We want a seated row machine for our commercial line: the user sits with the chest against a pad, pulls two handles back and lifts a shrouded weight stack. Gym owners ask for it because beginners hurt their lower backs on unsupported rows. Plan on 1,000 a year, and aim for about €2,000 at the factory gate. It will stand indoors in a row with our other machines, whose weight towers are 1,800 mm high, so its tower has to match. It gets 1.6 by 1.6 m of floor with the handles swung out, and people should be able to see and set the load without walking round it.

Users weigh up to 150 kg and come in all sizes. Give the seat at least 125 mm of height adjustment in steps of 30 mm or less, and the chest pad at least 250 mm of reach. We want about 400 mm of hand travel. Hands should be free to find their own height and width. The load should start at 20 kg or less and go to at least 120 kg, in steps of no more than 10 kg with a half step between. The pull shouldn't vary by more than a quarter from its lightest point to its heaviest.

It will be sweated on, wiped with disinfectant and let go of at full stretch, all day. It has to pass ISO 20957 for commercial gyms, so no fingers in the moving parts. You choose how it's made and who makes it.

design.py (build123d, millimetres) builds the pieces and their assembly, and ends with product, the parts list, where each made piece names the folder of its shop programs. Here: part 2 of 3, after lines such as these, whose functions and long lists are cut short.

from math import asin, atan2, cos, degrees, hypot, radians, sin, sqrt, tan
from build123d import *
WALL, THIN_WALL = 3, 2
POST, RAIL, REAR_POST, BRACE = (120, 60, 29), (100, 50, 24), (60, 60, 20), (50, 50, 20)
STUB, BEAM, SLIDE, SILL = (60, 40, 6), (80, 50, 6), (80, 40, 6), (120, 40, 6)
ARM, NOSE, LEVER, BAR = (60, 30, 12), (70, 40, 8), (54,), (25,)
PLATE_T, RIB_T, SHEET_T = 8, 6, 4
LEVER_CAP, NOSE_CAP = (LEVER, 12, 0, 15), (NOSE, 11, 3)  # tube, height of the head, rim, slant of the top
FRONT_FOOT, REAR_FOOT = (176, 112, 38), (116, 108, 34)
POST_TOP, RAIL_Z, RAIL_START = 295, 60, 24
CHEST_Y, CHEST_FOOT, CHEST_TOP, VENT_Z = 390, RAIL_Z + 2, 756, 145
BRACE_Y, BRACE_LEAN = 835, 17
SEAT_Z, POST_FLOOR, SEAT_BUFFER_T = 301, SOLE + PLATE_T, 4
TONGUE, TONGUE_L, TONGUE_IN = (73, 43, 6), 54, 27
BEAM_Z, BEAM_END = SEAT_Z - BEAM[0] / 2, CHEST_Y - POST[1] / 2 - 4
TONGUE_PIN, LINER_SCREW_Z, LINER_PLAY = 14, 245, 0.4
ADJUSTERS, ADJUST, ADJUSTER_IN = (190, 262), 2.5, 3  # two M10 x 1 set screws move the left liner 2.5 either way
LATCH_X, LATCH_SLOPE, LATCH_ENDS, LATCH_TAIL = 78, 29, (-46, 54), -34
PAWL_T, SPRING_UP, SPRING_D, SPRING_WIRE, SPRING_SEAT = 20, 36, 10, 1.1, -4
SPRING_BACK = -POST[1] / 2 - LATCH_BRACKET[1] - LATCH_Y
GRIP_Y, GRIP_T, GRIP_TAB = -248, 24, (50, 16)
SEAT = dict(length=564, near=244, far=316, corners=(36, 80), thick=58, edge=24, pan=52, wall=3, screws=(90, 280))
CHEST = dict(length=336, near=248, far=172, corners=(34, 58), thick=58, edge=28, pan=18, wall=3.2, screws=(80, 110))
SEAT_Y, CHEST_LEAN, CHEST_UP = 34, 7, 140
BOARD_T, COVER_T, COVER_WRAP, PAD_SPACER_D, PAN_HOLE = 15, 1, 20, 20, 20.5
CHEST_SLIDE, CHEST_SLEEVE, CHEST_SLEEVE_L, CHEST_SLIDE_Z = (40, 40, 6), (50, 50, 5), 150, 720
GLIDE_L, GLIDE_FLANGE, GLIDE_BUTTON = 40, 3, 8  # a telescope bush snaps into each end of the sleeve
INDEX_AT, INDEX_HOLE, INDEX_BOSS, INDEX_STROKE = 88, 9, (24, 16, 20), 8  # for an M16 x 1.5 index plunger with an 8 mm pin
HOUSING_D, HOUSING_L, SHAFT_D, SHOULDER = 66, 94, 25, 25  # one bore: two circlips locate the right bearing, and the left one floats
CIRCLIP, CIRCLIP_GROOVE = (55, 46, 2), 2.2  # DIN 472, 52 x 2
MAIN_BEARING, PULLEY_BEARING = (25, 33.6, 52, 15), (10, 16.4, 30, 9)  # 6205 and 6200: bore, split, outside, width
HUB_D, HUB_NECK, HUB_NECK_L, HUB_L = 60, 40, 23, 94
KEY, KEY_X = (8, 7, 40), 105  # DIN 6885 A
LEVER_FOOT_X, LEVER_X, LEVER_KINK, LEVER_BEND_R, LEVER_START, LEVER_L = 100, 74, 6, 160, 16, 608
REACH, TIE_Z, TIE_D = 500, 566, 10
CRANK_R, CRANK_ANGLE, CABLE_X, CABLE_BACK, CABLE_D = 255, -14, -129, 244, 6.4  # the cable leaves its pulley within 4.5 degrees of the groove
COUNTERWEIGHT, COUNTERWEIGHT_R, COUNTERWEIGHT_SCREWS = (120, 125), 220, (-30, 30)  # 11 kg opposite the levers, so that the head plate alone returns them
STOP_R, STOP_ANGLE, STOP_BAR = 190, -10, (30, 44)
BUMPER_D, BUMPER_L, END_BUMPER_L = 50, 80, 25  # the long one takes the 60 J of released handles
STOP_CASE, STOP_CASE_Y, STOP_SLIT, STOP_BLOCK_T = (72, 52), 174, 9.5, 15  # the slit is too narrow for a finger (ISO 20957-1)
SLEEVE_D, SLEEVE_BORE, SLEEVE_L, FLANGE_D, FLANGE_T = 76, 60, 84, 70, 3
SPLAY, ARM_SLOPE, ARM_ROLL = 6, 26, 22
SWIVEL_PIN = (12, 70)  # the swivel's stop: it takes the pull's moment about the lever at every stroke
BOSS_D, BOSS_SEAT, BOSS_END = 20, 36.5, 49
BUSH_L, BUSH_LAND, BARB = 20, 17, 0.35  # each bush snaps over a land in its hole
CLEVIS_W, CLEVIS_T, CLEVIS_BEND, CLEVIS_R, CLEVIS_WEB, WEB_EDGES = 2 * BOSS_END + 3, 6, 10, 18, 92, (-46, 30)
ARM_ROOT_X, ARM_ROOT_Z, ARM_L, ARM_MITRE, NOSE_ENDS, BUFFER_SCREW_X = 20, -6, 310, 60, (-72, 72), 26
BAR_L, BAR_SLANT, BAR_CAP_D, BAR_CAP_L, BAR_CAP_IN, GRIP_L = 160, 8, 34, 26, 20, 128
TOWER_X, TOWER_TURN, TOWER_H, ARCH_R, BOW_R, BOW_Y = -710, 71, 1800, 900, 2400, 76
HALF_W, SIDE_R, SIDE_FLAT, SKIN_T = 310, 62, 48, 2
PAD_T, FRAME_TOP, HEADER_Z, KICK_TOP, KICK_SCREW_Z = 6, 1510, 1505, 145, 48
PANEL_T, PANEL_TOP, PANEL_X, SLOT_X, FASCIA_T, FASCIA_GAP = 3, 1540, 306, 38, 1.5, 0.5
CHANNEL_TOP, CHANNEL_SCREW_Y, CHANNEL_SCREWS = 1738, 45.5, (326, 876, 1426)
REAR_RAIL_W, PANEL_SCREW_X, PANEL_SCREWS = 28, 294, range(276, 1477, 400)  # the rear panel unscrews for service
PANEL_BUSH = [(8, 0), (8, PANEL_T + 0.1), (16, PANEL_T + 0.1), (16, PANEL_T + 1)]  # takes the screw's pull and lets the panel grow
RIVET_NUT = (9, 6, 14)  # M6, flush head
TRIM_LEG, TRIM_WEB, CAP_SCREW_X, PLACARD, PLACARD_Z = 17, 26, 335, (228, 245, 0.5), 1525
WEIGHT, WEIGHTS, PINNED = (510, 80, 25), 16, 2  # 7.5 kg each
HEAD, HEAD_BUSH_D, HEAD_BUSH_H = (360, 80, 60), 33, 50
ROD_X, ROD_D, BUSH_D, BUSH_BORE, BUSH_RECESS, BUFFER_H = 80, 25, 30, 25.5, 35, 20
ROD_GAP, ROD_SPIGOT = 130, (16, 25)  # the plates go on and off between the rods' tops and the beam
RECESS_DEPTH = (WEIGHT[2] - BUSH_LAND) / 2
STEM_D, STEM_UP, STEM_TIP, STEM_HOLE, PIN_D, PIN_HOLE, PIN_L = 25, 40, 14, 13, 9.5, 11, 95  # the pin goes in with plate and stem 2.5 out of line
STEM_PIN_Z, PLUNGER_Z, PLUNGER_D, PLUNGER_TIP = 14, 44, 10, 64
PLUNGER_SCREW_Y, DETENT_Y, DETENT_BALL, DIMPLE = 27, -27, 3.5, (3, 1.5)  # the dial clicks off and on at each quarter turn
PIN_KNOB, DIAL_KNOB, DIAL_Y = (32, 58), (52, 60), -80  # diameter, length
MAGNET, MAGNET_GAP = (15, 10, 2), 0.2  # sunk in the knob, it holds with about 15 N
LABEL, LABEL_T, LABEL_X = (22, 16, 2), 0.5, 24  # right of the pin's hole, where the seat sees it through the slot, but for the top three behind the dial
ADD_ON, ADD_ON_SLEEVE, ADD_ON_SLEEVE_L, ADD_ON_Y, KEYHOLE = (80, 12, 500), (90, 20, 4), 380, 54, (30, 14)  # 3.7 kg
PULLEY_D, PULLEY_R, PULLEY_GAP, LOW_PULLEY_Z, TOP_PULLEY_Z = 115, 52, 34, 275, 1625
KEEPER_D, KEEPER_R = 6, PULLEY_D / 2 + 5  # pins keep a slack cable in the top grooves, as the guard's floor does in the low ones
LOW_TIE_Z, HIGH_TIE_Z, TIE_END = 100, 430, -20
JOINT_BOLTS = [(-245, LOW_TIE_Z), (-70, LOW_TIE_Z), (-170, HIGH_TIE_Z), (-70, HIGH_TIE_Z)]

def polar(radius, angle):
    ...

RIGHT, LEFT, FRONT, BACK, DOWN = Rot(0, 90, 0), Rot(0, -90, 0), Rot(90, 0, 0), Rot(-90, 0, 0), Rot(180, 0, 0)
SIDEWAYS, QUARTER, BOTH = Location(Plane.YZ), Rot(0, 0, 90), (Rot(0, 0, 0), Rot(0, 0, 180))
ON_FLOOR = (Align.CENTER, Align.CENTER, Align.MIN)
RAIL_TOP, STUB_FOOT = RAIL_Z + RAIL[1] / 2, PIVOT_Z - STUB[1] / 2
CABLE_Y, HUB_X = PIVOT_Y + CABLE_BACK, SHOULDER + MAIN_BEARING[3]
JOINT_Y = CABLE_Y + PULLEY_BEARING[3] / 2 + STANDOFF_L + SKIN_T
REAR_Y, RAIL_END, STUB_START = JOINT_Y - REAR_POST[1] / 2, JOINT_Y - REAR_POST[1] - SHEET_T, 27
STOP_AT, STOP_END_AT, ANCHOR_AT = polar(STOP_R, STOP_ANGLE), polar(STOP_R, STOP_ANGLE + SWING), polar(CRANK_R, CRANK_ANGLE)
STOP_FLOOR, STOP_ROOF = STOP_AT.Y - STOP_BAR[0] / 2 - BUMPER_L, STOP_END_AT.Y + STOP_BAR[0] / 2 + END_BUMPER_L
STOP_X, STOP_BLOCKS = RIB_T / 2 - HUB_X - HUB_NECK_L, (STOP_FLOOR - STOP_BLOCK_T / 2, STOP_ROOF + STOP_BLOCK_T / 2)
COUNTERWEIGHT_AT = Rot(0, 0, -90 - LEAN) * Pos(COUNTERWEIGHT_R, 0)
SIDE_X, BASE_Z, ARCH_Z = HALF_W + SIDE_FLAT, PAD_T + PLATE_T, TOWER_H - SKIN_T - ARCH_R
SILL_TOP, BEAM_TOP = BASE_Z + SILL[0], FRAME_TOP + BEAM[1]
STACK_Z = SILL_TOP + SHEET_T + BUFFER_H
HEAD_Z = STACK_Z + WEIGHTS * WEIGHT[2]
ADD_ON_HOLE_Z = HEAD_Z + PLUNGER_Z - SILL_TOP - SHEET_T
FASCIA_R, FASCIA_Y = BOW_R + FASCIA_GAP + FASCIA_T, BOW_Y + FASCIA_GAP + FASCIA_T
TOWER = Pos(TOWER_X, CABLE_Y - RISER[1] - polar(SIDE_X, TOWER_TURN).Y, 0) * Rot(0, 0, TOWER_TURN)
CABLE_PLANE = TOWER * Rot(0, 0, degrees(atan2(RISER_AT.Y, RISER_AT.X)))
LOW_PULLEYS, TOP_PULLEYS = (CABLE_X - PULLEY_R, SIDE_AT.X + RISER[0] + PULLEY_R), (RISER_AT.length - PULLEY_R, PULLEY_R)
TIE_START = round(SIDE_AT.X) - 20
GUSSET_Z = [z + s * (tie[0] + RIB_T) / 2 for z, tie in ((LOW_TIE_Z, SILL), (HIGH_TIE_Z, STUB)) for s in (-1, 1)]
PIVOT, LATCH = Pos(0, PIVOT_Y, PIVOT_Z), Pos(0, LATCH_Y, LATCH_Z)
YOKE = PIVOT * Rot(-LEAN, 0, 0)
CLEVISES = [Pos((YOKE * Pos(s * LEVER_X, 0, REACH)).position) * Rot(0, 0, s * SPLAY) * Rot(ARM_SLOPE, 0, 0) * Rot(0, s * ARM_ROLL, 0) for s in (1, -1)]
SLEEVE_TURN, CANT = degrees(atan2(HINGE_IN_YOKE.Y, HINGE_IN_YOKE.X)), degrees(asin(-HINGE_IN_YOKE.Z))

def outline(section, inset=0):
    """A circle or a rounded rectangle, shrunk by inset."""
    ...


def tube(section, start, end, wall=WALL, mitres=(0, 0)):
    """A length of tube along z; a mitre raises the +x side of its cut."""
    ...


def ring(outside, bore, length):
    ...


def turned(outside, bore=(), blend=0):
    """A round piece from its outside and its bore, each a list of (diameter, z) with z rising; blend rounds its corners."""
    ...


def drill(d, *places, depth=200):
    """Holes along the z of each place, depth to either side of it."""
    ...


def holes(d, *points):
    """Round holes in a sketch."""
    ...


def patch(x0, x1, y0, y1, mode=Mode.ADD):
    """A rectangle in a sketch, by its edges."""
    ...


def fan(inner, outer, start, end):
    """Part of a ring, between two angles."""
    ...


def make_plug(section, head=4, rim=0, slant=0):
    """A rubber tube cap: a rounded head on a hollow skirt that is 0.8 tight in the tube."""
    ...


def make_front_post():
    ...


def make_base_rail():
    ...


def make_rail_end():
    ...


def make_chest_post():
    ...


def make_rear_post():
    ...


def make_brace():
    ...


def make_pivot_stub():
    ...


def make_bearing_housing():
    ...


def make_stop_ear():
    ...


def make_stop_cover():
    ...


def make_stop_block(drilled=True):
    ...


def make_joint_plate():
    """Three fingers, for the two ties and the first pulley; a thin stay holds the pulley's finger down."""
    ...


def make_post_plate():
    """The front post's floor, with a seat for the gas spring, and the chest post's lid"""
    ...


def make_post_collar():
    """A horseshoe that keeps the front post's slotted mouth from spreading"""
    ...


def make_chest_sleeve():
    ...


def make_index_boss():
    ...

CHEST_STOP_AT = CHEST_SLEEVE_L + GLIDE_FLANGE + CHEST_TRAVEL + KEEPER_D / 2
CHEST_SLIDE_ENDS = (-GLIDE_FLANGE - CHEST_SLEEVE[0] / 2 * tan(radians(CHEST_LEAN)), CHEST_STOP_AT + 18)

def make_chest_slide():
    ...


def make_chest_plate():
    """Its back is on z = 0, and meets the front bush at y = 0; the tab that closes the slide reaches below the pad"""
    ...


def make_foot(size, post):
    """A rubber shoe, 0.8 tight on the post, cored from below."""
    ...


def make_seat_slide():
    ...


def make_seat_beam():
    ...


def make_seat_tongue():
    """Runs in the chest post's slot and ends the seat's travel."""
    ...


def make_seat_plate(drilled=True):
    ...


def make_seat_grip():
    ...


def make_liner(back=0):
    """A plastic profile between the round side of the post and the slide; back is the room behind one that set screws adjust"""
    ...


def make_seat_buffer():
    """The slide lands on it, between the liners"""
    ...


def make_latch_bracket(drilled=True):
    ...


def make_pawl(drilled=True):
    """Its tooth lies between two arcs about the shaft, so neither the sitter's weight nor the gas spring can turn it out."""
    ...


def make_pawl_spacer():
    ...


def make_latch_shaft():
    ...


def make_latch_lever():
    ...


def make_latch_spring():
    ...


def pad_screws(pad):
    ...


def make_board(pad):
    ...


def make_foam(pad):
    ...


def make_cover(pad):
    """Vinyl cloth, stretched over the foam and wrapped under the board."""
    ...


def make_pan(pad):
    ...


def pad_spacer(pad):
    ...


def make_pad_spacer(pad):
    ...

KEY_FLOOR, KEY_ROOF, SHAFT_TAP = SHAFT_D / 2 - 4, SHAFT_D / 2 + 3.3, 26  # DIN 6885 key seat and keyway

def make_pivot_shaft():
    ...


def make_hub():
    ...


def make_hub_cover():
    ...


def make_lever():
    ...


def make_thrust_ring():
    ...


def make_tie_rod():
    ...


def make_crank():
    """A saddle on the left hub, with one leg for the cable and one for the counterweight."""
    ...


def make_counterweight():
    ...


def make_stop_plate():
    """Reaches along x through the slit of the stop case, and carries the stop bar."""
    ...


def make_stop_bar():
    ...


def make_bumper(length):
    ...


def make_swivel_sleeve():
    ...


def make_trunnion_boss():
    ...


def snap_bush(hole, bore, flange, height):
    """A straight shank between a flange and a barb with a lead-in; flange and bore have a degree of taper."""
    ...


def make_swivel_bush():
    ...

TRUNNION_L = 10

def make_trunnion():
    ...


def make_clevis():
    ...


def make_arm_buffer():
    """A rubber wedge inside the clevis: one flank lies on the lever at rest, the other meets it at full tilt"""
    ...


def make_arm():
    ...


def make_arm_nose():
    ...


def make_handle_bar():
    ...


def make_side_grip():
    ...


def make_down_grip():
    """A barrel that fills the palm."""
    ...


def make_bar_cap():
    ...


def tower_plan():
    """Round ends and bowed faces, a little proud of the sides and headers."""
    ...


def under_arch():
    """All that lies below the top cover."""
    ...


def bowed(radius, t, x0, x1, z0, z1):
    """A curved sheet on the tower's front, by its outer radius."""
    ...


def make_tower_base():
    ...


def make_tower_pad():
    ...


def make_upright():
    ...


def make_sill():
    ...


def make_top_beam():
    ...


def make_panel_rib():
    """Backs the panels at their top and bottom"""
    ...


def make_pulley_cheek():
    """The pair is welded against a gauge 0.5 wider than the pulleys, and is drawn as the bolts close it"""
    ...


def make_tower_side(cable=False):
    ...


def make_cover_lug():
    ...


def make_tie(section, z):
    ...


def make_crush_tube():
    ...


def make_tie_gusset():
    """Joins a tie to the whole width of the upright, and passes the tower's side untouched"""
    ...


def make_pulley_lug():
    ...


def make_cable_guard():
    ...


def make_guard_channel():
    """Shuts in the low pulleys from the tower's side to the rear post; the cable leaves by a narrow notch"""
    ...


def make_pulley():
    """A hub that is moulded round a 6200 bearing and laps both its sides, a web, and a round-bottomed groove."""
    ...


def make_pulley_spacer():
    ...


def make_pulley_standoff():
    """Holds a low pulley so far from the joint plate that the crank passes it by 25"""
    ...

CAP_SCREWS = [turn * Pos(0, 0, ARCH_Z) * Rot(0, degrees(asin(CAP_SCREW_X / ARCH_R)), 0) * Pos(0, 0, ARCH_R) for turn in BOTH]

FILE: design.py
def make_top_cover():
    with BuildPart() as part:
        arch = under_arch().faces().sort_by(Axis.Z)[-1]
        thicken((arch & extrude(tower_plan(), amount=2 * TOWER_H, mode=Mode.PRIVATE)).faces(), amount=SKIN_T)
        drill(8, *CAP_SCREWS)
    return part.part


def make_header():
    with BuildPart() as part:
        add(bowed(FASCIA_R, FASCIA_T, -PANEL_X, PANEL_X, HEADER_Z, TOWER_H))
        add(under_arch(), mode=Mode.INTERSECT)
    return part.part


def make_placard():
    width, height, t = PLACARD
    return bowed(FASCIA_R + t, t, -width / 2, width / 2, PLACARD_Z, PLACARD_Z + height)


def make_kick_panel():
    with BuildPart() as part:
        add(bowed(FASCIA_R, FASCIA_T, -PANEL_X, PANEL_X, BASE_Z, KICK_TOP))
        drill(7, Pos(0, 0, KICK_SCREW_Z) * FRONT)
    return part.part


KICK_SPACER = (12, 7, FASCIA_Y - FASCIA_T - SILL[1] / 2)


def make_kick_spacer():
    return ring(*KICK_SPACER)


def make_front_panel():
    return bowed(BOW_R, PANEL_T, SLOT_X, PANEL_X, BASE_Z, PANEL_TOP)


def panel_screws(side):
    """Places on the inner face of a bowed panel, with z pointing out."""
    return [Pos(0, BOW_R - BOW_Y, z) * Rot(0, 0, side * degrees(asin(PANEL_SCREW_X / BOW_R))) * FRONT * Pos(0, 0, BOW_R - PANEL_T) for z in PANEL_SCREWS]


def make_rear_panel():
    with BuildPart() as part:
        add(bowed(BOW_R, PANEL_T, -PANEL_X, PANEL_X, BASE_Z + 3, PANEL_TOP))
        drill(11, *panel_screws(1), *panel_screws(-1))
    return part.part


RAIL_NUTS = [Pos(-HALF_W, 0, 0) * BOTH[1] * place for place in panel_screws(-1)]


def make_rear_rail():
    """An angle: a foot on the upright, and a leg that the rear panel is screwed to"""
    with BuildPart() as part:
        with BuildSketch(Plane.XY.offset(BASE_Z)):
            add(Pos(-HALF_W, BOW_Y - BOW_R) * fan(BOW_R - PANEL_T - 2, BOW_R - PANEL_T, 80, 90))
            patch(-REAR_RAIL_W, 0, 0, SIDE_R, Mode.INTERSECT)
            patch(-2, 0, CHANNEL_SCREW_Y - 5, SIDE_R - 10)
        extrude(amount=CHANNEL_TOP - BASE_Z)
        drill(6.6, *[Pos(0, CHANNEL_SCREW_Y, z) * RIGHT for z in CHANNEL_SCREWS])
        drill(RIVET_NUT[0], *RAIL_NUTS)
    return part.part


def make_edge_channel():
    """An F section: a foot on the upright, and two legs astride the edge of panel and header."""
    with BuildPart() as part:
        with BuildSketch(Plane.XY.offset(BASE_Z)):
            patch(-2, 0, CHANNEL_SCREW_Y - 5, SIDE_R)
            for y in (SIDE_R - 11, SIDE_R - 2):
                patch(-12, 0, y, y + 2)
        extrude(amount=CHANNEL_TOP - BASE_Z)
        drill(6.6, *[Pos(0, CHANNEL_SCREW_Y, z) * RIGHT for z in CHANNEL_SCREWS])
    return part.part


def make_slot_trim():
    with BuildPart() as part:
        with BuildSketch():
            patch(-2, TRIM_LEG, -1.6, PANEL_T + 1.6)
            patch(-2, 0, 0, TRIM_WEB)  # keeps the panel's free edge from being pushed into the stack
            patch(0, TRIM_LEG, 0, PANEL_T + 0.15, Mode.SUBTRACT)
        extrude(amount=HEADER_Z - KICK_TOP - 4)
    return part.part


# Weight stack
def make_weight_plate():
    with BuildPart() as part:
        Box(*WEIGHT, align=ON_FLOOR)
        drill(BUSH_D, Pos(-ROD_X, 0, 0), Pos(), Pos(ROD_X, 0, 0))
        drill(BUSH_RECESS, *[Pos(x, 0, z) for x in (-ROD_X, ROD_X) for z in (0, WEIGHT[2])], depth=RECESS_DEPTH)
        drill(PIN_HOLE, Pos(0, 0, WEIGHT[2] / 2) * FRONT)
    return part.part


def make_weight_label():
    """Printed with the load that its plate gives"""
    with BuildPart() as part:
        extrude(outline(LABEL), amount=LABEL_T)
    return part.part


def make_plate_bush():
    return snap_bush(BUSH_D, BUSH_BORE, HEAD_BUSH_D, 2.2)


def make_head_plate():
    with BuildPart() as part:
        Box(*HEAD, align=ON_FLOOR)
        drill(BUSH_D, Pos(-ROD_X, 0, 0), Pos(ROD_X, 0, 0))
        drill(BUSH_RECESS, Pos(-ROD_X, 0, 0), Pos(ROD_X, 0, 0), depth=HEAD[2] - BUSH_LAND)
        drill(STEM_D + 0.5, Pos())
        drill(10, Pos(0, 0, STEM_PIN_Z) * FRONT)
        drill(PLUNGER_D + 0.2, Pos(0, 0, PLUNGER_Z) * FRONT)
        drill(6, *[Pos(0, y, HEAD[2]) for y in (PLUNGER_SCREW_Y, DETENT_Y)], depth=HEAD[2] - PLUNGER_Z)  # M6
    return part.part


def make_head_bush():
    return snap_bush(BUSH_D, BUSH_BORE, HEAD_BUSH_D, HEAD_BUSH_H)


STEM_FOOT, STEM_TOP, STEM_TAP = -WEIGHTS * WEIGHT[2] - STEM_TIP, HEAD[2] + STEM_UP, 34
STEM = [(14, STEM_FOOT), (STEM_D, STEM_FOOT + 12), (STEM_D, STEM_TOP - 1), (STEM_D - 2, STEM_TOP)]
STEM_HOLES = [PLUNGER_Z] + [-(k + 0.5) * WEIGHT[2] for k in range(WEIGHTS)]


def make_stem():
    with BuildPart() as part:
        add(turned(STEM))
        drill(STEM_HOLE, *[Pos(0, 0, z) * FRONT for z in STEM_HOLES])
        drill(10, Pos(0, 0, STEM_PIN_Z) * FRONT)
        drill(12, Pos(0, 0, STEM_TOP), depth=STEM_TAP)  # M12, for the cable's adjuster
    return part.part


ROD_L, STUB_L = FRAME_TOP - ROD_GAP - BASE_Z - WALL, ROD_GAP + BEAM[1]
ROD_STUB = [(ROD_SPIGOT[0] - 3, -ROD_SPIGOT[1]), (ROD_SPIGOT[0] - 0.15, 2 - ROD_SPIGOT[1]), (ROD_SPIGOT[0] - 0.15, 0), (ROD_D, 0), (ROD_D, STUB_L)]


def make_guide_rod():
    with BuildPart() as part:
        add(make_pin(ROD_D, ROD_L))
        drill(ROD_SPIGOT[0], Pos(0, 0, ROD_L), depth=ROD_SPIGOT[1] + 8)
    return part.part


def make_rod_stub():
    """Drops through the top beam into the rod's end, far above the stack's travel"""
    return turned(ROD_STUB)


BUFFER = (60, ROD_D + 1, BUFFER_H)


def make_stack_buffer():
    return ring(*BUFFER)


# Pin and plunger point to -z from the end that is knurled, and that the knob is moulded over
PIN_IN = 19
PLUNGER_L = PLUNGER_TIP - DIAL_Y + PIN_IN
PIN = [(PIN_D - 4, -PIN_L), (PIN_D, 4 - PIN_L), (PIN_D, -1), (PIN_D - 1, 0)]
PLUNGER = [(PLUNGER_D - 3, -PLUNGER_L), (PLUNGER_D, 2 - PLUNGER_L), (PLUNGER_D, -1), (PLUNGER_D - 1, 0)]
GROOVE_Z, DIMPLE_Z, CATCH_Z = (PLUNGER_TIP - PLUNGER_L - y for y in (PLUNGER_SCREW_Y, DETENT_Y, ADD_ON_Y))
PLUNGER_GROOVE = (7, GROOVE_Z - 3.2, GROOVE_Z + 3.2)  # for the screw that keeps it in


def make_selector_pin():
    return turned(PIN)


def make_plunger():
    """The dial's spindle. Its cross pin leaves the increment weight's keyhole when upright, and lifts the weight when level"""
    with BuildPart() as part:
        add(turned(PLUNGER))
        add(tube((PLUNGER_GROOVE[0] + 2 * WALL,), *PLUNGER_GROOVE[1:]), mode=Mode.SUBTRACT)
        drill(DIMPLE[0], *[Pos(0, 0, DIMPLE_Z) * way * Pos(0, 0, PLUNGER_D / 2) for way in (RIGHT, BACK, LEFT, FRONT)], depth=DIMPLE[1])
        drill(4, Pos(0, 0, CATCH_Z) * FRONT)
    return part.part

def make_pin_knob():
    """A neck over the pin and a hollow head for the fingers to hook behind, outside the shroud; the ring magnet lies in its foot."""
    d, length = PIN_KNOB
    with BuildPart() as part:
        add(turned([(18, 0), (19, 34), (d - 1, 42), (d, length - 3), (d - 2, length)]))
        add(turned([(MAGNET[0] + 0.3, 0), (MAGNET[0] + 0.1, MAGNET[2] + MAGNET_GAP)]), mode=Mode.SUBTRACT)
        add(turned([(12.5, PIN_IN + 3), (13.5, 35.5), (d - 7, 43.5), (d - 6, length + 2)], blend=1), mode=Mode.SUBTRACT)
        add(Pos(0, 0, PIN_IN) * turned(PIN), mode=Mode.SUBTRACT)
    return part.part


DIAL_FACE = (46, 1)
DIAL_TICKS = [(polar(inner, angle), polar(20, angle)) for angle, inner in zip(range(0, 360, 90), (6, 14, 6, 14))]  # a long tick on top: the increment is on


def make_increment_knob():
    """A cup with a boss for the plunger; the metal face closes its mouth."""
    d, length = DIAL_KNOB
    with BuildPart() as part:
        add(turned([(34, 0), (36, 24), (d - 2, 32), (d, length - 3), (d - 2, length)]))
        add(turned([(28, 3), (30, 26), (d - 9, 33), (d - 8, length + 2)], [(17, 3), (16, PIN_IN + 3), (0, PIN_IN + 3), (0, length + 2)], blend=1), mode=Mode.SUBTRACT)
        add(Pos(0, 0, PIN_IN) * turned(PLUNGER), mode=Mode.SUBTRACT)
        drill(DIAL_FACE[0] + 0.4, Pos(0, 0, length), depth=DIAL_FACE[1])
    return part.part


def make_knob_face():
    with BuildPart() as part:
        add(make_pin(*DIAL_FACE))
        with BuildSketch(Plane.XY.offset(DIAL_FACE[1])):
            for start, end in DIAL_TICKS:
                SlotCenterPoint((start + end) / 2, end, 0.5)
        extrude(amount=-0.3, mode=Mode.SUBTRACT)
    return part.part


def make_increment_weight():
    """Its keyhole flares at the top, to take in the returning spindle."""
    width, t, length = ADD_ON
    neck = KEYHOLE[1] / 2
    with BuildPart() as part:
        with BuildSketch(Plane.XZ):
            patch(-width / 2, width / 2, 0, length)
            holes(KEYHOLE[0], (0, ADD_ON_HOLE_Z))
            half = [(neck, ADD_ON_HOLE_Z), (neck, length - 14), (2 * neck, length)]
            Polygon(*half, *[(-x, z) for x, z in reversed(half)], align=None, mode=Mode.SUBTRACT)
        extrude(amount=t / 2, both=True)
    return part.part


def make_increment_sleeve():
    return tube(ADD_ON_SLEEVE, 0, ADD_ON_SLEEVE_L, THIN_WALL)


BUTTON_HEADS, NUTS = {6: (10.5, 3.3), 8: (14, 4.4), 10: (17.5, 5.5), 4.2: (8, 3.5)}, {6: (10, 7), 8: (13, 9.2), 10: (16, 11.4), 12: (18, 6)}


def make_pin(d, length):
    return turned([(d, 0), (d, length)])


def make_set_screw(d, length):
    return turned([(d, -length), (d, 0)])


def make_screw(d, length):
    head, height = BUTTON_HEADS[d]
    return turned([(d, -length), (d, 0), (head, 0), (0.9 * head, 0.4 * height), (0.4 * head, height)])


def make_nut(d, height=None):
    with BuildPart() as part:
        with BuildSketch():
            RegularPolygon(NUTS[d][0] / 2, 6, major_radius=False)
            holes(d, (0, 0))
        extrude(amount=height or NUTS[d][1])
    return part.part


def make_bearing_ring(bearing, outer):
    bore, split, outside, width = bearing
    race = [(split, 0), (split, width / 3), (split - 1, width / 3), (split - 1, 2 * width / 3), (split, 2 * width / 3), (split, width)]
    return turned([(outside, 0), (outside, width)], race) if outer else turned(race, [(bore, 0), (bore, width)])


def make_panel_bush():
    return turned(PANEL_BUSH, [(6.4, 0), (6.4, PANEL_BUSH[-1][1])])

def make_circlip():
    outside, bore, t = CIRCLIP
    with BuildPart() as part:
        extrude(fan(bore / 2, outside / 2, 20, 340), amount=t, dir=(0, 0, 1))
    return part.part


def make_tee_nut():
    return turned([(10, -BOARD_T), (10, 0), (22, 0), (22, 1.5)], [(8, -BOARD_T), (8, 1.5)])


def make_rod_collar():
    with BuildPart() as part:
        add(tube((40,), -8, 8, (40 - ROD_D) / 2))
        drill(8, Pos(0, -20, 0) * FRONT, depth=15)
    return part.part


def make_key():
    with BuildPart() as part:
        with BuildSketch():
            SlotOverall(KEY[2], KEY[0])
        extrude(amount=KEY[1])
    return part.part


EYE_L, STUD_L = 40, 68


def make_cable_eye():
    with BuildPart() as part:
        with BuildSketch():
            Circle(12)
            patch(-5, 5, -EYE_L, 0)
            holes(14, (0, 0))
        extrude(amount=PLATE_T - 0.5)
    return part.part


def make_cable_stud():
    return turned([(12, -22), (12, 20), (15, 20), (15, 30), (11, 32), (11, STUD_L)])


def make_gas_cylinder():
    return turned([(19, -240), (19, 0), (6, 0), (6, 7.5)], [(8, -240), (8, -10), (0, -10), (0, 7.5)])


def make_gas_rod():
    return turned([(6, -7.5), (6, 0), (8, 0), (8, 230)])


def make_index_body():
    return turned([(16, -22), (16, 0), (19, 0), (19, 8)], [(8, -22), (8, 8)])


def make_index_pin():
    return turned([(8, -22 - INDEX_STROKE), (8, 8), (18, 8), (18, 22), (31, 26), (31, 32), (22, 36)])


def make_slide_bush():
    with BuildPart() as part:
        extrude(outline(CHEST_SLEEVE), amount=GLIDE_FLANGE)
        extrude(outline(CHEST_SLEEVE, THIN_WALL), amount=-GLIDE_L)
        with Locations(Pos(0, 0, -GLIDE_L / 2) * FRONT):
            Cylinder(GLIDE_BUTTON / 2 - 0.1, CHEST_SLEEVE[1] - 2.5)
        extrude(outline(CHEST_SLIDE, -0.15), amount=GLIDE_L, both=True, mode=Mode.SUBTRACT)
    return part.part


DETENT_Z = PLUNGER_D / 2 + sqrt(DETENT_BALL ** 2 - DIMPLE[0] ** 2) / 2


def make_detent_body():
    return turned([(6, 0), (6, 14)], [(DETENT_BALL, 0), (DETENT_BALL, 10), (0, 10), (0, 14)])


def make_detent_ball():
    with BuildPart() as part:
        Sphere(DETENT_BALL / 2)
    return part.part


if __name__ == "__main__":
    stretch = BACK * QUARTER  # a tube along y that stands on its narrow side
    seat_stack, chest_stack = (PLATE_T + pad_spacer(pad)[2] for pad in (SEAT, CHEST))
    seat = Pos(0, SEAT_Y, SEAT_Z + seat_stack)
    chest_plate = Pos(0, CHEST_Y - POST[1] / 2 - GLIDE_FLANGE, CHEST_SLIDE_Z + CHEST_SLEEVE[0] / 2) * Rot(90 - CHEST_LEAN, 0, 0)
    chest = chest_plate * Pos(0, CHEST_UP, chest_stack)
    chest_slide = Pos(0, CHEST_Y - POST[1] / 2, CHEST_SLIDE_Z) * stretch
    index = chest_slide * Pos(CHEST_SLEEVE[0] / 2 + INDEX_BOSS[2], 0, INDEX_AT) * RIGHT
    seat_screws, chest_screws = ([place * screw for screw in pad_screws(pad)] for place, pad in ((seat, SEAT), (chest, CHEST)))
    glides = [chest_slide * DOWN, chest_slide * Pos(0, 0, CHEST_SLEEVE_L)]
    adjusters = [Pos(-POST[0] / 2, 0, z) * LEFT for z in ADJUSTERS]
    latch_lever = LATCH * Pos(LATCH_X, 0, 0) * Rot(LATCH_SLOPE - 90, 0, 0)
    levers = [YOKE * turn for turn in BOTH]
    hubs = [lever * RIGHT for lever in levers]
    crank = PIVOT * Pos(CABLE_X + PLATE_T / 2, 0, 0) * SIDEWAYS
    anchor, counterweight = crank * Pos(ANCHOR_AT), crank * COUNTERWEIGHT_AT
    stop_case = PIVOT * Pos(STOP_X, STOP_CASE_Y, 0) * QUARTER
    case_bolts = [stop_case * Pos(0, 0, z) * FRONT for z in STOP_BLOCKS]
    swivels = [YOKE * Pos(s * LEVER_X, 0, REACH) * Rot(0, 0, s * SLEEVE_TURN) for s in (1, -1)]
    trunnions = [clevis * way * Pos(0, 0, BOSS_END) for clevis in CLEVISES for way in (RIGHT, LEFT)]
    webs = [clevis * Pos(0, -CLEVIS_WEB - CLEVIS_T, ARM_ROOT_Z) for clevis in CLEVISES]
    arms = [web * Pos(s * ARM_ROOT_X, 0, 0) * Rot(0, -s * ARM_ROLL, 0) for web, s in zip(webs, (1, -1))]
    noses = [arm * Pos(0, -ARM_L, 0) * Rot(ARM_MITRE - 90, 0, 0) * Pos(0, 0, -NOSE[0] / 2) for arm in arms]
    side_bars = [nose * turn * Pos(NOSE[1] / 2, 0, 0) * Rot(0, 90 + BAR_SLANT, 0) for nose, turn in zip(noses, BOTH)]
    down_bars = [nose * Pos(0, 0, -NOSE[0] / 2) * Rot(0, 0, -90) * Rot(0, 180 + BAR_SLANT, 0) for nose in noses]
    bar_caps = [bar * Pos(0, 0, BAR_L - BAR_CAP_IN) for bar in side_bars + down_bars]
    grip_place = Pos(0, 0, BAR_L - BAR_CAP_IN - GRIP_L)
    faces = [TOWER * turn for turn in BOTH]
    channels = [face * flip * Pos(HALF_W, 0, 0) for face in faces for flip in (Pos(), Pos(0, 0, BASE_Z + CHANNEL_TOP) * DOWN)]
    rivet_nuts = [place * Pos(0, CHANNEL_SCREW_Y, z) * RIGHT for place in channels for z in CHANNEL_SCREWS] + [TOWER * Pos(0, -SILL[1] / 2, KICK_SCREW_Z) * BACK]
    rails = channels[::3]
    rail_nuts = [rail * place for rail in rails for place in RAIL_NUTS]
    slot_edges = [TOWER * Pos(0, BOW_R - BOW_Y, 0) * Rot(0, 0, s * degrees(asin(SLOT_X / BOW_R))) * Pos(0, -BOW_R, 0) for s in (1, -1)]
    pulleys = [Pos(x, CABLE_Y, LOW_PULLEY_Z) * FRONT for x in LOW_PULLEYS] + [CABLE_PLANE * Pos(x, 0, TOP_PULLEY_Z) * BACK for x in TOP_PULLEYS]
    low_tie, high_tie = (Pos(0, JOINT_Y + PLATE_T + SILL[1] / 2, z) * RIGHT for z in (LOW_TIE_Z, HIGH_TIE_Z))
    tie_ends = (Pos(0, 0, TIE_END), Pos(0, 0, TIE_START) * DOWN)
    joints = [Pos(x, JOINT_Y + PLATE_T + SILL[1], z) * BACK for x, z in JOINT_BOLTS]
    rods = [Pos(x, 0, 0) for x in (-ROD_X, ROD_X)]
    collars = [TOWER * rod * Pos(0, 0, FRAME_TOP - SHEET_T - 8) * BOTH[1] for rod in rods]
    weights = [TOWER * Pos(0, 0, STACK_Z + k * WEIGHT[2]) for k in range(WEIGHTS)]
    head = TOWER * Pos(0, 0, HEAD_Z)
    pin = weights[-PINNED] * Pos(0, -WEIGHT[1] / 2, WEIGHT[2] / 2) * FRONT
    plunger = head * Pos(0, 0, PLUNGER_Z) * FRONT
    detent = head * Pos(0, DETENT_Y, PLUNGER_Z + DETENT_Z)
    add_on = TOWER * Pos(0, ADD_ON_Y, SILL_TOP + SHEET_T)
    weight_plate, plate_bush = make_weight_plate(), make_plate_bush()

    assembly = Compound(children=[
        Pos() * make_front_post(),  # Front post-1
        Pos(0, 0, RAIL_Z) * BACK * make_base_rail(),  # Base rail-1
        Pos(0, RAIL_END, RAIL_Z) * BACK * make_rail_end(),  # Rail end-1
        Pos(0, CHEST_Y, 0) * make_chest_post(),  # Chest post-1
        Pos(0, REAR_Y, 0) * make_rear_post(),  # Rear post-1
        Pos(0, BRACE_Y, RAIL_TOP) * Rot(-BRACE_LEAN, 0, 0) * QUARTER * make_brace(),  # Brace-1
        PIVOT * BACK * make_pivot_stub(),  # Pivot stub-1
        PIVOT * RIGHT * make_bearing_housing(),  # Bearing housing-1
        stop_case * make_stop_ear(),  # Stop ear-1
        Pos(0, JOINT_Y + PLATE_T, 0) * FRONT * make_joint_plate(),  # Joint plate-1
        *[Pos(0, y, z - PLATE_T) * make_post_plate() for y, z in ((0, POST_FLOOR), (CHEST_Y, CHEST_TOP))],  # Post plate
        Pos(0, 0, POST_TOP - PLATE_T - 4) * make_post_collar(),  # Post collar-1
        chest_slide * make_chest_sleeve(),  # Chest sleeve-1
        *[place * make_slide_bush() for place in glides],  # Slide bush
        index * DOWN * make_index_boss(),  # Index boss-1
        index * make_index_body(),  # Index body-1
        index * make_index_pin(),  # Index pin-1
        chest_slide * make_chest_slide(),  # Chest slide-1
        chest_slide * Pos(-25, 0, CHEST_STOP_AT) * RIGHT * make_pin(KEEPER_D, 50),  # Chest stop pin-1
        chest_slide * Pos(0, 0, CHEST_SLIDE_ENDS[1]) * make_plug(CHEST_SLIDE),  # Chest slide plug-1
        chest_plate * make_chest_plate(),  # Chest plate-1
        LATCH * make_latch_bracket(),  # Latch bracket-1
        Pos() * make_foot(FRONT_FOOT, POST),  # Front foot-1
        Pos(0, REAR_Y, 0) * make_foot(REAR_FOOT, REAR_POST),  # Rear foot-1
        Pos() * make_seat_slide(),  # Seat slide-1
        Pos(0, 0, BEAM_Z) * stretch * make_seat_beam(),  # Seat beam-1
        Pos(0, SEAT_Y, SEAT_Z) * make_seat_plate(),  # Seat plate-1
        Pos(0, BEAM_END - TONGUE_IN, BEAM_Z) * stretch * make_seat_tongue(),  # Seat tongue-1
        Pos(-BEAM[1] / 2, BEAM_END - TONGUE_PIN, BEAM_Z) * RIGHT * make_pin(8, 50),  # Tongue pin-1
        Pos(0, GRIP_Y, SEAT_Z + PLATE_T / 2) * FRONT * make_seat_grip(),  # Seat grip-1
        Pos(0, 0, SEAT_Z) * make_gas_cylinder(),  # Gas cylinder-1
        Pos(0, 0, POST_FLOOR) * make_gas_rod(),  # Gas rod-1
        Pos(0, 0, POST_FLOOR) * make_seat_buffer(),  # Seat buffer-1
        Pos(0, 0, POST_FLOOR) * make_liner(),  # Liner-1
        Pos(POST[0] / 2, 0, LINER_SCREW_Z) * RIGHT * make_screw(4.2, 13),  # Liner screw-1
        Pos(0, 0, POST_FLOOR) * BOTH[1] * make_liner(ADJUST),  # Adjusting liner-1
        *[place * Pos(0, 0, 16 - WALL - ADJUST - ADJUSTER_IN) * make_set_screw(10, 16) for place in adjusters],  # Adjusting screw
        *[place * make_nut(10, 5) for place in adjusters],  # Adjusting nut
        LATCH * Pos(-PAWL_T / 2, 0, 0) * SIDEWAYS * make_pawl(),  # Pawl-1
        LATCH * RIGHT * make_latch_shaft(),  # Latch shaft-1
        LATCH * Pos(0, -12, 0) * BACK * make_pin(4, 24),  # Pawl pin-1
        *[LATCH * way * Pos(0, 0, PAWL_T / 2) * make_pawl_spacer() for way in (RIGHT, LEFT)],  # Pawl spacer
        latch_lever * make_latch_lever(),  # Latch lever-1
        *[latch_lever * Pos(0, 0, z) * way * make_plug(BAR) for z, way in zip(LATCH_ENDS, (DOWN, Pos()))],  # Latch cap
        LATCH * Pos(0, SPRING_BACK, SPRING_UP) * BACK * make_latch_spring(),  # Latch spring-1
        LATCH * Pos(0, SPRING_BACK - SHEET_T, SPRING_UP) * BACK * make_pin(6, 12),  # Spring peg-1
        seat * make_board(SEAT),  # Seat board-1
        seat * make_foam(SEAT),  # Seat foam-1
        seat * make_cover(SEAT),  # Seat cover-1
        seat * make_pan(SEAT),  # Seat pan-1
        chest * make_board(CHEST),  # Chest board-1
        chest * make_foam(CHEST),  # Chest foam-1
        chest * make_cover(CHEST),  # Chest cover-1
        chest * make_pan(CHEST),  # Chest pan-1
        *[place * Pos(0, 0, BOARD_T) * make_tee_nut() for place in seat_screws + chest_screws],  # Tee nut
        *[place * DOWN * make_pad_spacer(SEAT) for place in seat_screws],  # Seat spacer

        *[place * DOWN * make_pad_spacer(CHEST) for place in chest_screws],  # Chest spacer
        *[place * DOWN * Pos(0, 0, seat_stack) * make_screw(8, 70) for place in seat_screws],  # Seat screw
        *[place * DOWN * Pos(0, 0, chest_stack) * make_screw(8, 40) for place in chest_screws],  # Chest screw
        hubs[0] * make_pivot_shaft(),  # Pivot shaft-1
        *[hub * Pos(0, 0, SHOULDER) * make_bearing_ring(MAIN_BEARING, 0) for hub in hubs],  # Pivot bearing inner
        *[hub * Pos(0, 0, SHOULDER) * make_bearing_ring(MAIN_BEARING, 1) for hub in hubs],  # Pivot bearing outer
        *[hubs[0] * Pos(0, 0, z) * make_circlip() for z in (SHOULDER - CIRCLIP[2], HUB_X)],  # Circlip
        *[hub * Pos(KEY_FLOOR, 0, KEY_X) * RIGHT * make_key() for hub in hubs],  # Key
        *[hub * Pos(0, 0, HUB_X) * make_hub() for hub in hubs],  # Hub
        hubs[0] * Pos(0, 0, HUB_X + HUB_NECK_L) * DOWN * make_hub_cover(),  # Hub cover-1
        *[hub * Pos(0, 0, HUB_X + HUB_L) * ring(34, 11, 3) for hub in hubs],  # End washer
        *[hub * Pos(0, 0, HUB_X + HUB_L + 3) * make_screw(10, 20) for hub in hubs],  # End screw
        *[lever * make_lever() for lever in levers],  # Lever
        *[YOKE * Pos(x, 0, LEVER_L) * make_plug(*LEVER_CAP) for x in (LEVER_X, -LEVER_X)],  # Lever cap
        *[lever * Pos(LEVER_X, 0, REACH - SLEEVE_L / 2 - FLANGE_T) * DOWN * make_thrust_ring() for lever in levers],  # Thrust ring
        YOKE * Pos(0, 0, TIE_Z) * RIGHT * make_tie_rod(),  # Tie rod-1
        *[lever * Pos(LEVER_X + LEVER[0] / 2, 0, TIE_Z) * RIGHT * make_screw(6, 12) for lever in levers],  # Tie screw
        crank * make_crank(),  # Crank-1
        counterweight * DOWN * make_counterweight(),  # Counterweight-1
        *[counterweight * Pos(x, 0, PLATE_T) * make_screw(10, 20) for x in COUNTERWEIGHT_SCREWS],  # Counterweight screw
        anchor * Pos(0, 0, 0.25 - PLATE_T) * make_cable_eye(),  # Cable eye-1
        anchor * Pos(0, 0, PLATE_T) * make_screw(8, 30),  # Anchor screw-1
        anchor * DOWN * Pos(0, 0, TRUNNION_L) * make_nut(8),  # Anchor nut-1
        PIVOT * Pos(STOP_X - RIB_T / 2, 0, 0) * SIDEWAYS * Rot(0, 0, STOP_ANGLE) * make_stop_plate(),  # Stop plate-1
        PIVOT * Pos(STOP_X - STOP_BAR[1] / 2, STOP_AT.X, STOP_AT.Y) * RIGHT * make_stop_bar(),  # Stop bar-1
        *[stop_case * Pos(0, 0, z) * make_stop_block() for z in STOP_BLOCKS],  # Stop block

        stop_case * Pos(9, 0, STOP_FLOOR) * make_bumper(BUMPER_L),  # Bumper-1
        stop_case * Pos(-9, 0, STOP_ROOF) * DOWN * make_bumper(END_BUMPER_L),  # End bumper-1
        stop_case * BOTH[1] * make_stop_cover(),  # Stop cover-1
        *[place * Pos(0, 0, STOP_CASE[1] / 2 + SHEET_T) * make_screw(6, 70) for place in case_bolts],  # Case screw
        *[place * DOWN * Pos(0, 0, STOP_CASE[1] / 2 + SKIN_T) * make_nut(6) for place in case_bolts],  # Case nut
        *[swivel * flip * make_swivel_sleeve() for swivel, flip in zip(swivels, (Pos(), DOWN))],  # Swivel sleeve
        *[swivel * way * Pos(0, 0, SLEEVE_L / 2) * make_swivel_bush() for swivel in swivels for way in (Pos(), DOWN)],  # Swivel bush
        *[lever * Pos(LEVER_X, -LEVER[0] / 2, REACH) * BACK * make_pin(*SWIVEL_PIN) for lever in levers],  # Swivel pin
        *[place * DOWN * make_trunnion_boss() for place in trunnions],  # Trunnion boss
        *[place * make_trunnion() for place in [*trunnions, anchor * DOWN]],  # Trunnion
        *[place * Pos(0, 0, TRUNNION_L) * make_screw(8, 20) for place in trunnions],  # Trunnion screw
        *[clevis * make_clevis() for clevis in CLEVISES],  # Clevis
        *[clevis * Location(Plane.ZX) * make_arm_buffer() for clevis in CLEVISES],  # Arm buffer
        *[web * Pos(s * BUFFER_SCREW_X, 0, 0) * FRONT * make_screw(4.2, 16) for web, s in zip(webs, (-1, 1))],  # Buffer screw
        *[arm * FRONT * QUARTER * make_arm() for arm in arms],  # Arm
        *[nose * stretch * make_arm_nose() for nose in noses],  # Arm nose
        *[nose * Pos(0, y, 0) * way * QUARTER * make_plug(*NOSE_CAP) for nose in noses for y, way in zip(NOSE_ENDS, (FRONT, BACK))],  # Nose cap
        *[bar * make_handle_bar() for bar in side_bars + down_bars],  # Handle bar
        *[bar * grip_place * make_side_grip() for bar in side_bars],  # Side grip
        *[bar * grip_place * make_down_grip() for bar in down_bars],  # Down grip
        *[place * make_bar_cap() for place in bar_caps],  # Bar cap
        *[place * Pos(BAR[0] / 2 + 4, 0, BAR_CAP_IN / 2) * RIGHT * make_set_screw(4, 4) for place in bar_caps],  # Cap set screw
        TOWER * Pos(0, 0, PAD_T) * make_tower_base(),  # Tower base-1
        *[face * Pos(SIDE_X, 0, 0) * make_tower_pad() for face in faces],  # Tower pad
        *[face * Pos(HALF_W + SILL[1] / 2, 0, 0) * QUARTER * make_upright() for face in faces],  # Upright
        TOWER * Pos(0, 0, BASE_Z + SILL[0] / 2) * LEFT * make_sill(),  # Sill-1
        TOWER * Pos(0, 0, FRAME_TOP + BEAM[1] / 2) * SIDEWAYS * make_top_beam(),  # Top beam-1
        *[TOWER * Pos(0, 0, z) * make_panel_rib() for z in (SILL_TOP, FRAME_TOP - SHEET_T)],  # Panel rib
        *[CABLE_PLANE * Pos(0, y, TOP_PULLEY_Z) * FRONT * make_pulley_cheek() for y in (-PULLEY_GAP / 2, PULLEY_GAP / 2 + SHEET_T)],  # Pulley cheek
        faces[0] * make_tower_side(cable=True),  # Tower side right-1
        faces[1] * make_tower_side(),  # Tower side left-1
        *[TOWER * place * Pos(0, 0, -PLATE_T - 0.1) * QUARTER * make_cover_lug() for place in CAP_SCREWS],  # Cover lug
        low_tie * make_tie(SILL, LOW_TIE_Z),  # Low tie-1
        high_tie * make_tie(STUB, HIGH_TIE_Z),  # High tie-1
        *[TOWER * Pos(0, 0, z - RIB_T / 2) * make_tie_gusset() for z in GUSSET_Z],  # Tie gusset
        *[place * DOWN * make_crush_tube() for place in joints],  # Crush tube
        *[low_tie * end * make_plug(SILL) for end in tie_ends],  # Low tie plug
        *[high_tie * end * make_plug(STUB) for end in tie_ends],  # High tie plug
        Pos(LOW_PULLEYS[1], JOINT_Y + PLATE_T, LOW_PULLEY_Z) * FRONT * make_pulley_lug(),  # Pulley lug-1
        Pos(0, CABLE_Y - PULLEY_GAP / 2, LOW_PULLEY_Z) * FRONT * make_cable_guard(),  # Cable guard-1
        Pos(0, 0, LOW_PULLEY_Z) * make_guard_channel(),  # Guard channel-1
        *[place * make_pulley() for place in pulleys],  # Pulley
        *[place * Pos(0, 0, -PULLEY_BEARING[3] / 2) * make_bearing_ring(PULLEY_BEARING, 0) for place in pulleys],  # Pulley bearing inner
        *[place * Pos(0, 0, -PULLEY_BEARING[3] / 2) * make_bearing_ring(PULLEY_BEARING, 1) for place in pulleys],  # Pulley bearing outer
        *[place * Pos(0, 0, PULLEY_BEARING[3] / 2) * make_pulley_spacer() for place in pulleys + [top * DOWN for top in pulleys[2:]]],  # Pulley spacer
        *[Pos(x, JOINT_Y - SKIN_T, LOW_PULLEY_Z) * FRONT * make_pulley_standoff() for x in LOW_PULLEYS],  # Pulley standoff
        *[place * Pos(0, -KEEPER_R, -20) * make_pin(KEEPER_D, 40) for place in pulleys[2:]],  # Keeper pin
        *[place * Pos(0, 0, PULLEY_GAP / 2 + SHEET_T) * make_screw(10, 55) for place in pulleys[2:]],  # Top bolt
        *[place * Pos(0, 0, PULLEY_GAP / 2 + SHEET_T) * make_screw(10, 100) for place in pulleys[:2]],  # Guard bolt
        *[Pos(x, JOINT_Y, z) * FRONT * make_screw(10, 65) for x, z in JOINT_BOLTS],  # Bolt
        *[Pos(x, JOINT_Y + PLATE_T, LOW_PULLEY_Z) * BACK * make_nut(10) for x in LOW_PULLEYS],  # Lock nut
        *[place * DOWN * Pos(0, 0, PULLEY_GAP / 2 + SHEET_T) * make_nut(10) for place in pulleys[2:]],  # Lock nut
        *[place * Pos(0, 0, 2) * make_nut(10) for place in joints],  # Lock nut
        *[place * ring(20, 10.5, 2) for place in joints],  # Washer
        *[place * make_edge_channel() for place in channels[1:3]],  # Edge channel
        *[place * make_rear_rail() for place in rails],  # Rear rail
        *[place * Pos(-2, CHANNEL_SCREW_Y, z) * LEFT * make_screw(6, 16) for place in channels for z in CHANNEL_SCREWS],  # Channel screw
        *[place * ring(*RIVET_NUT) for place in rivet_nuts + [nut * DOWN for nut in rail_nuts]],  # Rivet nut
        *[place * make_panel_bush() for place in rail_nuts],  # Panel bush
        *[place * Pos(0, 0, PANEL_BUSH[-1][1]) * make_screw(6, 16) for place in rail_nuts],  # Panel screw
        *[TOWER * flip * make_front_panel() for flip in (Pos(), Pos(0, 0, BASE_Z + PANEL_TOP) * Rot(0, 180, 0))],  # Front panel
        faces[1] * make_rear_panel(),  # Rear panel-1
        *[edge * flip * make_slot_trim() for edge, flip in zip(slot_edges, (Pos(0, 0, KICK_TOP + 2), Pos(0, 0, HEADER_Z - 2) * Rot(0, 180, 0)))],  # Slot trim
        TOWER * make_kick_panel(),  # Kick panel-1
        TOWER * Pos(0, -SILL[1] / 2, KICK_SCREW_Z) * FRONT * make_kick_spacer(),  # Kick spacer-1
        TOWER * Pos(0, -FASCIA_Y, KICK_SCREW_Z) * FRONT * make_screw(6, 70),  # Kick screw-1
        *[face * make_header() for face in faces],  # Header
        TOWER * make_placard(),  # Placard-1
        TOWER * make_top_cover(),  # Top cover-1
        *[TOWER * place * Pos(0, 0, SKIN_T) * make_screw(6, 12) for place in CAP_SCREWS],  # Cover screw
        *[TOWER * rod * Pos(0, 0, BASE_Z + WALL) * make_guide_rod() for rod in rods],  # Guide rod
        *[TOWER * rod * Pos(0, 0, FRAME_TOP - ROD_GAP) * make_rod_stub() for rod in rods],  # Rod stub
        *[collar * make_rod_collar() for collar in collars],  # Rod collar
        *[collar * FRONT * Pos(0, 0, ROD_D / 2 + 8) * make_set_screw(8, 8) for collar in collars],  # Collar screw
        *[TOWER * rod * Pos(0, 0, STACK_Z - BUFFER_H) * make_stack_buffer() for rod in rods],  # Stack buffer
        *[place * weight_plate for place in weights],  # Weight plate
        *[place * Pos(LABEL_X, -WEIGHT[1] / 2, WEIGHT[2] / 2) * FRONT * make_weight_label() for place in weights],  # Weight label
        *[place * rod * Pos(0, 0, WEIGHT[2] - RECESS_DEPTH) * plate_bush for place in weights for rod in rods],  # Plate bush
        head * make_head_plate(),  # Head plate-1
        *[head * rod * Pos(0, 0, HEAD[2]) * make_head_bush() for rod in rods],  # Head bush
        head * make_stem(),  # Stem-1
        head * Pos(0, -HEAD[1] / 2, STEM_PIN_Z) * BACK * make_pin(10, 80),  # Stem pin-1
        head * Pos(0, 0, STEM_TOP) * make_cable_stud(),  # Cable stud-1
        head * Pos(0, 0, STEM_TOP) * make_nut(12),  # Stud nut-1
        pin * Pos(0, 0, PIN_IN) * make_selector_pin(),  # Selector pin-1
        pin * make_pin_knob(),  # Pin knob-1
        pin * Pos(0, 0, MAGNET_GAP) * ring(*MAGNET),  # Pin magnet-1
        plunger * Pos(0, 0, PLUNGER_L - PLUNGER_TIP) * make_plunger(),  # Plunger-1
        head * Pos(0, ADD_ON_Y, PLUNGER_Z - 12) * make_pin(4, 24),  # Catch pin-1
        head * Pos(0, DETENT_Y, PLUNGER_Z + PLUNGER_D / 2 + 0.2) * make_detent_body(),  # Detent body-1
        detent * make_detent_ball(),  # Detent ball-1
        head * Pos(0, PLUNGER_SCREW_Y, HEAD[2]) * make_screw(6, 12),  # Plunger screw-1
        plunger * Pos(0, 0, -DIAL_Y) * make_increment_knob(),  # Increment knob-1

        plunger * Pos(0, 0, DIAL_KNOB[1] - DIAL_Y - DIAL_FACE[1]) * make_knob_face(),  # Knob face-1
        add_on * make_increment_weight(),  # Increment weight-1
        add_on * make_increment_sleeve(),  # Increment sleeve-1
    ])

    STEEL, SILVER, SLATE, BLACK = "mild steel S235", "#aeb2b7 paint", "#4b5059 paint", "#1c1d20 paint"
    made = {
        (STEEL, SILVER): "Front post, Base rail, Rail end, Chest post, Rear post, Brace, Pivot stub, Bearing housing, Stop ear, Latch bracket, Seat slide, "
                         "Seat beam, Seat plate, Latch shaft, Latch lever, Thrust ring, Stop bar, Stop block, Swivel sleeve, Trunnion boss, Arm, Arm nose, "
                         "Tower base, Upright, Sill, Top beam, Panel rib, Pulley cheek, Tower side right, Tower side left, Cover lug, Low tie, High tie, "
                         "Pulley lug, Increment sleeve, Tie gusset, Post plate, Chest sleeve, Index boss, Chest slide",
        ("structural steel S355", SILVER): "Joint plate, Chest plate, Post collar, Hub, Lever, Crank, Stop plate, Clevis, Handle bar",
        (STEEL, BLACK): "Cable guard, Guard channel, Stop cover, Counterweight, Kick panel, Tie rod, Weight plate, Head plate, Increment weight",
        (STEEL, SLATE): "Header, Top cover",
        (STEEL, "zinc steel"): "Pulley standoff, Pulley spacer, Kick spacer, Crush tube",
        ("steel C45", "zinc steel"): "Pawl, Pivot shaft, Stem, Plunger",
        ("steel C45", "chrome"): "Guide rod, Rod stub, Selector pin",
        ("aluminium 6061-T6", "aluminium"): "Bar cap, Knob face, Seat spacer, Chest spacer",
        ("aluminium 6063-T6", BLACK): "Edge channel, Rear rail",
        ("aluminium 6063-T6", "aluminium"): "Slot trim",
        ("stainless steel 304", "stainless steel"): "Latch spring",
        ("phosphor bronze", "bronze"): "Trunnion",
        ("acetal (POM)", "black plastic"): "Seat tongue, Liner, Adjusting liner, Pawl spacer, Swivel bush, Plate bush, Head bush",
        ("PA6-GF30", "black plastic"): "Pulley",
        ("ABS", "#2b2b2d plastic"): "Seat pan, Chest pan, Pin knob, Increment knob",
        ("ABS", "#c9c5c0 plastic"): "Rear panel",
        ("acrylic", "frosted clear"): "Front panel",
        ("PC", "black plastic"): "Placard",
        ("PC", "#f0f0ee plastic"): "Weight label",
        ("rubber EPDM", "black rubber"): "Front foot, Rear foot, Seat grip, Seat buffer, Lever cap, Nose cap, Hub cover, Bumper, End bumper, Arm buffer, "
                                         "Side grip, Down grip, Stack buffer, Tower pad",
        ("plywood", "plywood"): "Seat board, Chest board",
        ("foam", "grey foam"): "Seat foam, Chest foam",
        ("fabric", "#111112 plastic"): "Seat cover, Chest cover",
    }
    standard = {  # end, tie, trunnion, counterweight, plunger and set screws go in with thread lock
        "Liner screw": "TAPPING 4.2x13", "Buffer screw": "TAPPING 4.2x16", "Cap set screw": "ISO4026 M4x4", "Collar screw": "ISO4026 M8x8",
        **dict.fromkeys(("Tie screw", "Cover screw", "Plunger screw"), "ISO7380 M6x12"),
        **dict.fromkeys(("Channel screw", "Panel screw"), "ISO7380 M6x16"), **dict.fromkeys(("Kick screw", "Case screw"), "ISO7380 M6x70"),
        "Trunnion screw": "ISO7380 M8x20", "Anchor screw": "ISO7380 M8x30", "Chest screw": "ISO7380 M8x40", "Seat screw": "ISO7380 M8x70",
        **dict.fromkeys(("End screw", "Counterweight screw"), "ISO7380 M10x20"), "Top bolt": "ISO7380 M10x55", "Bolt": "ISO7380 M10x65", "Guard bolt": "ISO7380 M10x100",
        "Case nut": "ISO7040 M6", "Anchor nut": "ISO7040 M8", "Lock nut": "ISO7040 M10", "Adjusting nut": "ISO4035 M10x1", "Stud nut": "ISO4035 M12", "Washer": "ISO7089 M10",
        "Pivot bearing inner": "BEARING 6205", "Pivot bearing outer": "BEARING 6205", "Pulley bearing inner": "BEARING 6200", "Pulley bearing outer": "BEARING 6200",
    }
    zinc, rubber = {"material": "steel", "finish": "zinc steel"}, {"material": "rubber", "finish": "black rubber"}
    spring_pins = {"Pawl pin": "4x24", "Catch pin": "4x24", "Spring peg": "6x12", "Keeper pin": "6x40", "Chest stop pin": "6x50", "Tongue pin": "8x50", "Swivel pin": "12x70", "Stem pin": "10x80"}
    gas_spring, index_plunger, ball_plunger = "gas spring 8/19, 200 stroke, 130 N", "index plunger M16x1.5 with 8 mm pin", "spring ball plunger M6x14, 18 N"

    def thread(male, d, pitch, start, end):
        return {"threads": [{"male": male, "d": d, "pitch": pitch, "from": [0, 0, start], "to": [0, 0, end]}]}
